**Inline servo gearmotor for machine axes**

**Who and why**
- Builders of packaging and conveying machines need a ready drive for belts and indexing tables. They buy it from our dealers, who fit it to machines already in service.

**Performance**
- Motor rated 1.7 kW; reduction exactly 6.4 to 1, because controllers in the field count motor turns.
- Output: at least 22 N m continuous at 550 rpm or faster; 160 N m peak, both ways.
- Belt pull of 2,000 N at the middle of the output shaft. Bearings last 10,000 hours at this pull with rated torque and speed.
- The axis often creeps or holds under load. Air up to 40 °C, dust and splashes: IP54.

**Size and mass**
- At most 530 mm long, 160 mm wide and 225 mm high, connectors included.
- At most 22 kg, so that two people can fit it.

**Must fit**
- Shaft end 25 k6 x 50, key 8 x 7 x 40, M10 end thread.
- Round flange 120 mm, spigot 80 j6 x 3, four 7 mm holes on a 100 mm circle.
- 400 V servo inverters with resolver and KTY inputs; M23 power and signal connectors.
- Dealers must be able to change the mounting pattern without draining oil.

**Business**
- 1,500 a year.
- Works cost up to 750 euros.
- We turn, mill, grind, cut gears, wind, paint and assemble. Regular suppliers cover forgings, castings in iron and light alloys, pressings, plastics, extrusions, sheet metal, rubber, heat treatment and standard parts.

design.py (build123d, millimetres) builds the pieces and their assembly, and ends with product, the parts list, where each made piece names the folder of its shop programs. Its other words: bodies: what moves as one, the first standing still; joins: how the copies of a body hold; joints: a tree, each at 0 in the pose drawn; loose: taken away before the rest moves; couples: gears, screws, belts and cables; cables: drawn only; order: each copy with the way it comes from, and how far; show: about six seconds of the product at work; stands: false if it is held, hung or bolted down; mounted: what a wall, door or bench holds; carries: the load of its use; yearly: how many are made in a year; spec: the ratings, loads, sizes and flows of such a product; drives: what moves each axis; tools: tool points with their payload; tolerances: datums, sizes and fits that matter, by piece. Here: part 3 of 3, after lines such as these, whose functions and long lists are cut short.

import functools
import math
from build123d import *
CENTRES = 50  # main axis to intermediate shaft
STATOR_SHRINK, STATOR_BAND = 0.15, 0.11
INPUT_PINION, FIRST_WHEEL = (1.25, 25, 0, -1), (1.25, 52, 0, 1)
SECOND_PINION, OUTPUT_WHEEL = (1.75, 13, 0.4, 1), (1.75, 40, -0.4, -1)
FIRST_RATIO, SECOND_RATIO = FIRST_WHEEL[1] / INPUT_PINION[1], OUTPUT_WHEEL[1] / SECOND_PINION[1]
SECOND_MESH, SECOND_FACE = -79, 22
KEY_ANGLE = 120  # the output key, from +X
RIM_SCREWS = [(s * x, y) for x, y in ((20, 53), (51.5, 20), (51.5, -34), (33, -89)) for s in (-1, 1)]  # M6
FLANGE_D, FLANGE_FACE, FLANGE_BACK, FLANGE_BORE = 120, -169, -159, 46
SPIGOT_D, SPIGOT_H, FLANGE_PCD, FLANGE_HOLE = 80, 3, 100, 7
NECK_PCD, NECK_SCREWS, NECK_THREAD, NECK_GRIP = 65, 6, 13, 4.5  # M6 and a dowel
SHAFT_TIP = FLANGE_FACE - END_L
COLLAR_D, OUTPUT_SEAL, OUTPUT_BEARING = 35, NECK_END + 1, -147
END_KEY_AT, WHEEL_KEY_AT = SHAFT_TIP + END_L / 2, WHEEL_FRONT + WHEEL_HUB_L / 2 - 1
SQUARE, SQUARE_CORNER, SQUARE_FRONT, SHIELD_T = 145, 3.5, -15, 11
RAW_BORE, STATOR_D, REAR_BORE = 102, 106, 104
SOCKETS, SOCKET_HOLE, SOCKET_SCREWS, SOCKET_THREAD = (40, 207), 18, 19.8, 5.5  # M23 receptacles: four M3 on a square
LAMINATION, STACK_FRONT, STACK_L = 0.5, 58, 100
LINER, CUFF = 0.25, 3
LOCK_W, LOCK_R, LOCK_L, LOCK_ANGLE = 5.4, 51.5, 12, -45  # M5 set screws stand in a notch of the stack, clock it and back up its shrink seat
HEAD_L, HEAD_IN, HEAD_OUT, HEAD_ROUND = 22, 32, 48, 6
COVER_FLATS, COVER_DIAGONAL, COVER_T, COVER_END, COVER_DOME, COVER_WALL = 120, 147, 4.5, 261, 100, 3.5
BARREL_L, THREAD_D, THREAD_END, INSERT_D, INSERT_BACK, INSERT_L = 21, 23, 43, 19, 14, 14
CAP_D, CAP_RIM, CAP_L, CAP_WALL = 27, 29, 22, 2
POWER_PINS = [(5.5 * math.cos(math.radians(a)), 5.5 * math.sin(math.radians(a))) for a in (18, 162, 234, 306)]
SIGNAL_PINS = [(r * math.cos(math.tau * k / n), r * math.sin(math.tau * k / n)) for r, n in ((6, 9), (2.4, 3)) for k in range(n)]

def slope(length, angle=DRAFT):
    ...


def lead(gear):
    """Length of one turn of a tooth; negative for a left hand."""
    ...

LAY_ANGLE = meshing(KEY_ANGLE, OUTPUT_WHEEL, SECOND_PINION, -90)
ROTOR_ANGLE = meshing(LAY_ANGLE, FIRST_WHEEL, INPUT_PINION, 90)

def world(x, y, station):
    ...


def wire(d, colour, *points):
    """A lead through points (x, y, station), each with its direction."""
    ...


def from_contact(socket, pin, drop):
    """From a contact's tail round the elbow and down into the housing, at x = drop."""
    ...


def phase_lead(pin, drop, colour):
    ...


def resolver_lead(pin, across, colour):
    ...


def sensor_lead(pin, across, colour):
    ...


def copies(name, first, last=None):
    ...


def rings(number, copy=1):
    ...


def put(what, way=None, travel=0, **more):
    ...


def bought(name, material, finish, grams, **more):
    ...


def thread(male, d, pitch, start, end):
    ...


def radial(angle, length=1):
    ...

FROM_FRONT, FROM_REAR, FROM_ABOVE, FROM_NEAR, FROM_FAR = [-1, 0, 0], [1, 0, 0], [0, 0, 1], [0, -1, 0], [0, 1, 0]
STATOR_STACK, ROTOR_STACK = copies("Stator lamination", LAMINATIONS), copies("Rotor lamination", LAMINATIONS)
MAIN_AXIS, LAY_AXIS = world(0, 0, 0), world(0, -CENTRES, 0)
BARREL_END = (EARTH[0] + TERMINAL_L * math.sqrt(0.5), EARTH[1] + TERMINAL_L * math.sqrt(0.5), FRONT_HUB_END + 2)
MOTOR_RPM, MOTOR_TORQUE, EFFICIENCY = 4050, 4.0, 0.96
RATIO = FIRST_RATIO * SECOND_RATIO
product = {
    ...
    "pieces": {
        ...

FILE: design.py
        "Connector cap": bought("protective screw cap M23x1", "HDPE", "#303034 plastic", 4, threads=thread(False, THREAD_D, 1, (0, 0, 0), (0, 0, CAP_L - CAP_WALL))),
    },
    "bodies": {
        "frame": ["Gear case-1"],
        "output shaft": ["Output shaft-1", "End key-1", rings(22205)[1], "Spacer bush-1", "Output wheel key-1", "Output wheel-1", "Support ring-1", rings(6204)[1], "Shaft circlip 20-1"],
        "intermediate shaft": ["Pinion shaft-1", rings(6202)[1], rings(6203)[1], "First wheel key-1", "First wheel-1", "Shaft circlip 16-1"],
        "rotor": ["Motor shaft-1", "Input pinion-1", "Cross pin-1", "Shaft circlip 25-1", rings(6205)[1], rings(6204, 2)[1], "Rotor cage-1", *ROTOR_STACK,
                  "Resolver rotor-1", "Tail washer-1", "Tail nut-1"],
        "sleeve": ["Shaft sleeve-1"],
        "guard": ["Flange guard-1"],
    },
    "joins": [
        *[[a, b, "press"] for a, b in (
            (rings(22205)[0], "Gear case-1"), (rings(6202)[0], "Gear case-1"), (rings(6204)[0], "Bearing plate-1"), (rings(6203)[0], "Bearing plate-1"),
            (rings(6205)[0], "Front shield-1"),  # the motor's rear bearing floats in its shield, against the wave spring
            (rings(22205)[1], "Output shaft-1"), (rings(6204)[1], "Output shaft-1"), (rings(6202)[1], "Pinion shaft-1"), (rings(6203)[1], "Pinion shaft-1"),
            (rings(6205)[1], "Motor shaft-1"), (rings(6204, 2)[1], "Motor shaft-1"),
            ("Output wheel-1", "Output shaft-1"), ("First wheel-1", "Pinion shaft-1"), ("Input pinion-1", "Motor shaft-1"), ("Cross pin-1", "Motor shaft-1"),
            ("End key-1", "Output shaft-1"), ("Output seal-1", "Gear case-1"), ("Bore cap-1", "Gear case-1"), ("Input seal-1", "Front shield-1"),
            ("Housing bush-1", "Motor housing-1"), ("Housing bush-2", "Motor housing-1"), ("Shield bush-1", "Rear shield-1"))],
        *[[pin, "Gear case-1", "press"] for pin in copies("Dowel", 5) + copies("Drive pin", 2)],
        *[[sheet, "Motor housing-1", "press"] for sheet in STATOR_STACK],  # shrunk into the warm housing as one stack
        *[["Rotor cage-1", sheet, "overmould"] for sheet in ROTOR_STACK],
        *[[sheet, "Motor shaft-1", "press"] for sheet in ROTOR_STACK],
        ["Slot insulation-1", STATOR_STACK[0], "glue"], ["Stator winding-1", "Slot insulation-1", "glue"], ["Temperature sensor-1", "Stator winding-1", "glue"],
        # elbow and flange are sold as one unit, which swivels on a sealed friction seat
        ["Power connector-1", "Connector base-1", "press"], ["Feedback connector-1", "Connector base-2", "press"],
    ],
    "joints": [
        {"name": "output", "type": "hinge", "on": "frame", "moves": "output shaft", "at": world(0, 0, OUTPUT_BEARING), "axis": FROM_REAR},
        {"name": "intermediate", "type": "hinge", "on": "frame", "moves": "intermediate shaft", "at": world(0, -CENTRES, SECOND_MESH), "axis": FROM_REAR},
        {"name": "rotor", "type": "hinge", "on": "frame", "moves": "rotor", "at": world(0, 0, STACK_FRONT), "axis": FROM_REAR},
        {"name": "sleeve", "type": "slide", "on": "output shaft", "moves": "sleeve", "at": world(0, 0, SHAFT_TIP), "axis": FROM_FRONT, "range": [0, 60], "loose": True},
        {"name": "guard", "type": "slide", "on": "frame", "moves": "guard", "at": world(0, 0, FLANGE_FACE), "axis": FROM_FRONT, "range": [0, 60], "loose": True},
    ],
    "couples": [
        {"follows": "intermediate", "drive": "output", "ratio": -SECOND_RATIO, "between": ["Pinion shaft-1", "Output wheel-1"]},
        {"follows": "rotor", "drive": "intermediate", "ratio": -FIRST_RATIO, "between": ["Input pinion-1", "First wheel-1"]},
    ],
    # The inverter holds the motor to 26 of its 32 N m for the gearing's sake, estimated.
    "drives": [{"joint": "output", "by": ["Stator winding-1", "Rotor cage-1"], "rated": round(MOTOR_TORQUE * RATIO * EFFICIENCY, 1), "peak": 160, "speed": round(6 * MOTOR_RPM / RATIO), "brake": False}],
    "tools": [{"on": "Output shaft-1", "at": world(0, 0, END_KEY_AT), "payload_kg": 5}],  # a pulley or coupling, estimated
    # Motor rail: external servo inverter, 3 x 390 V, 4.4 A rated, 28 A for a second; power receptacle U, V, W, 1.5 mm2 to the winding.
    # Protection: fuses ahead of the inverter, its current limit, and its cut-out on the temperature sensor.
    # Earth: power receptacle PE, 1.5 mm2 to its own screw in the front shield.
    # Resolver: the inverter's resolver input, 7 V 10 kHz 50 mA; feedback receptacle, two leads each for excitation, sine and cosine.
    # Temperature sensor: the inverter's KTY input, 2 mA; feedback receptacle, two leads.
    # Stop: the inverter's safe torque off. There is no brake, fan or board in the unit.
    # Leads are insulated for 180 C.
    "cables": [
        phase_lead(POWER_PINS[0], 0.5, "black"), phase_lead(POWER_PINS[2], -3.5, "blue"), phase_lead(POWER_PINS[3], -3.5, "red"),
        wire(2.2, "#9acd32", *from_contact(SOCKETS[0], POWER_PINS[1], 0.5), ((-3, HEAD_OUT - 1, STACK_FRONT - CUFF - HEAD_L - 3.5), (-0.5, -0.6, -0.6)), (BARREL_END, (-1, -1, 0))),
        *[resolver_lead(SIGNAL_PINS[k], across, colour) for k, across, colour in ((7, -3, "red"), (8, -1.8, "black"), (0, -0.6, "yellow"), (9, 0.6, "blue"), (1, 1.8, "white"), (2, 3, "green"))],
        sensor_lead(SIGNAL_PINS[5], -0.6, "brown"), sensor_lead(SIGNAL_PINS[4], 0.6, "grey"),
    ],
    "order": [
        {"group": "stator", "steps": [
            put(STATOR_STACK[0]), *[put(sheet, FROM_REAR, 5) for sheet in STATOR_STACK[1:]],
            put("Slot insulation-1", FROM_FRONT, 110), put("Stator winding-1", in_place="wound"), put("Temperature sensor-1", FROM_REAR, 20)]},  # then impregnated
        {"group": "rotor core", "steps": [put(ROTOR_STACK[0]), *[put(sheet, FROM_REAR, 5) for sheet in ROTOR_STACK[1:]],
                                          put("Rotor cage-1", FROM_REAR, 115)]},
        {"group": "front end", "steps": [
            put("Front shield-1"), put(rings(6205), FROM_REAR, 25), put("Bore circlip 52-2", FROM_REAR, 10), put("Front O-ring-1", FROM_REAR, 10),
            put("Earth terminal-1", FROM_REAR, 10), put("Lock washer-1", FROM_REAR, 10), put("Earth screw-1", FROM_REAR, 15)]},
        # the shaft itself stands on the press's anvil, and a sleeve pushes each bearing by its inner ring
        {"group": "cage rotor", "steps": [
            put("Motor shaft-1"), put("@rotor core", FROM_REAR, 210), put(rings(6204, 2), FROM_REAR, 60),
            put("@front end", FROM_FRONT, 55), put("Shaft circlip 25-1", FROM_FRONT, 25), put("Input seal-1", FROM_FRONT, 20),
            put("Input pinion-1", FROM_FRONT, 25), put("Cross pin-1", radial(ROTOR_ANGLE), 30)]},
        {"group": "rear end", "steps": [put("Rear shield-1"), put("Rear O-ring-1", FROM_FRONT, 35), put("Wave spring-1", FROM_FRONT, 25), put("Shield bush-1", FROM_REAR, 20)]},
        {"group": "motor", "steps": [
            put("Motor housing-1"), put("@stator", FROM_FRONT, 180), put(copies("Stator screw", 2), radial(LOCK_ANGLE), 30),
            put("@cage rotor", FROM_FRONT, 250), put(copies("Shield screw", 4), FROM_FRONT, 30),
            put("@rear end", FROM_REAR, 60), put(copies("Shield screw", 5, 8), FROM_REAR, 30),
            put(["Resolver stator-1", "Resolver rotor-1"], FROM_REAR, 40), put("Tail washer-1", FROM_REAR, 12), put("Tail nut-1", FROM_REAR, 12),
            put("Resolver clamp-1", FROM_REAR, 12), put(copies("Clamp screw", 3), FROM_REAR, 15),
            put(copies("Housing bush", 2), FROM_ABOVE, 15), put(copies("Connector gasket", 2), FROM_ABOVE, 10), put(copies("Connector base", 2), FROM_ABOVE, 10), put(copies("Connector screw", 8), FROM_ABOVE, 25),
            put(["Power connector-1", "Power insert-1", *copies("Power contact", len(POWER_PINS))], FROM_ABOVE, 15),
            put(["Feedback connector-1", "Feedback insert-1", *copies("Feedback contact", len(SIGNAL_PINS))], FROM_ABOVE, 15),
            put("Cover gasket-1", FROM_REAR, 15), put("Rear cover-1", FROM_REAR, 15), put(copies("Cover screw", 4), FROM_REAR, 15)]},
        {"group": "inner wall", "steps": [put("Bearing plate-1"), put(rings(6204), FROM_FRONT, 18), put(rings(6203), FROM_FRONT, 18)]},
        put("Gear case-1"), put(copies("Dowel", 4), FROM_REAR, 60),
        put(rings(22205), FROM_FRONT, 35), put("Bore circlip 52-1", FROM_FRONT, 20), put("Shim ring-1", FROM_FRONT, 15), put("Bore circlip 35-1", FROM_FRONT, 15), put(rings(6202), FROM_REAR, 125),
        put("Output shaft-1", FROM_FRONT, 120), put("Spacer bush-1", FROM_REAR, 115),
        put("Output wheel key-1", path=[radial(KEY_ANGLE, 6), [80, 0, 0]]), put("Output wheel-1", FROM_REAR, 80), put("Support ring-1", FROM_REAR, 50),
        put("Pinion shaft-1", FROM_REAR, 125, lead=lead(SECOND_PINION), at=LAY_AXIS),
        put("@inner wall", FROM_REAR, 60), put(copies("Plate screw", 4), FROM_REAR, 60), put("Shaft circlip 20-1", FROM_REAR, 35),
        put("First wheel key-1", path=[radial(LAY_ANGLE, 5), [35, 0, 0]]), put("First wheel-1", FROM_REAR, 40), put("Shaft circlip 16-1", FROM_REAR, 15),
        put("Output seal-1", FROM_FRONT, 70), put("Bore cap-1", FROM_FRONT, 20), put("Dowel-5", FROM_FRONT, 20),
        put("Output flange-1", FROM_FRONT, 65), put(copies("Flange screw", NECK_SCREWS), FROM_FRONT, 30),
        put("Case gasket-1", FROM_REAR, 15), put("Adapter plate-1", FROM_REAR, 15), put(copies("Adapter screw", len(RIM_SCREWS)), FROM_REAR, 30),
        put("Motor gasket-1", FROM_REAR, 10), put("@motor", FROM_REAR, 50, lead=lead(INPUT_PINION), at=MAIN_AXIS), put(copies("Motor bolt", 4), FROM_REAR, 30),
        put(copies("Plug ring", 4, 5), FROM_FAR, 10), put(copies("Oil plug", 4, 5), FROM_FAR, 20), put(copies("Plug ring", 2, 3), FROM_NEAR, 10), put(copies("Oil plug", 2, 3), FROM_NEAR, 20),
        put(["Plug ring-1", "Breather ring-1"], FROM_ABOVE, 10), put("Oil plug-1", FROM_ABOVE, 20), put(["Breather body-1", "Breather cap-1"], FROM_ABOVE, 15),
        put("Rating plate-1", FROM_ABOVE, 10), put(copies("Drive pin", 2), [-slope(1), 0, 1], 10),
        put(copies("Connector cap", 2), FROM_NEAR, 25), put("End key-1", radial(KEY_ANGLE), 10), put("Flange guard-1", FROM_FRONT, 55), put("Shaft sleeve-1", FROM_FRONT, 55),
    ],
    "show": [{"move": {"sleeve": 60}, "seconds": 0.6}, {"move": {"guard": 60}, "seconds": 0.6}, {"move": {"output": 90}, "seconds": 0.7}, {"move": {"output": 180}, "seconds": 0.7},
             {"move": {"output": 0}, "seconds": 1}, {"move": {"output": 720}, "seconds": 2.6, "steady": True}],
    "carries": [{"on": ["Output shaft-1"], "newtons": 2000}],
    "tolerances": {  # the stator's shrink seat
        "Motor housing": {"features": [{"at": [STATOR_D / 2, 0, STACK_FRONT], "size": "H7"}]},
        "Stator lamination": {"features": [{"at": [(STATOR_D + STATOR_SHRINK) / 2, 0, LAMINATION / 2], "size": [0, STATOR_BAND]}]},
    },
    "stands": False,
    "mounted": ["Output flange-1"],
    "spec": {"grams": 18655, "size": [COVER_END - SHAFT_TIP, SQUARE, None], "volts": 400, "watts": 1700, "ip": 54,
             "loads": [{"joint": "output", "newton_metres": 160}], "mates": [["Output flange-1", f"PCD {FLANGE_PCD}"], ["Output shaft-1", "M10"]]},
}
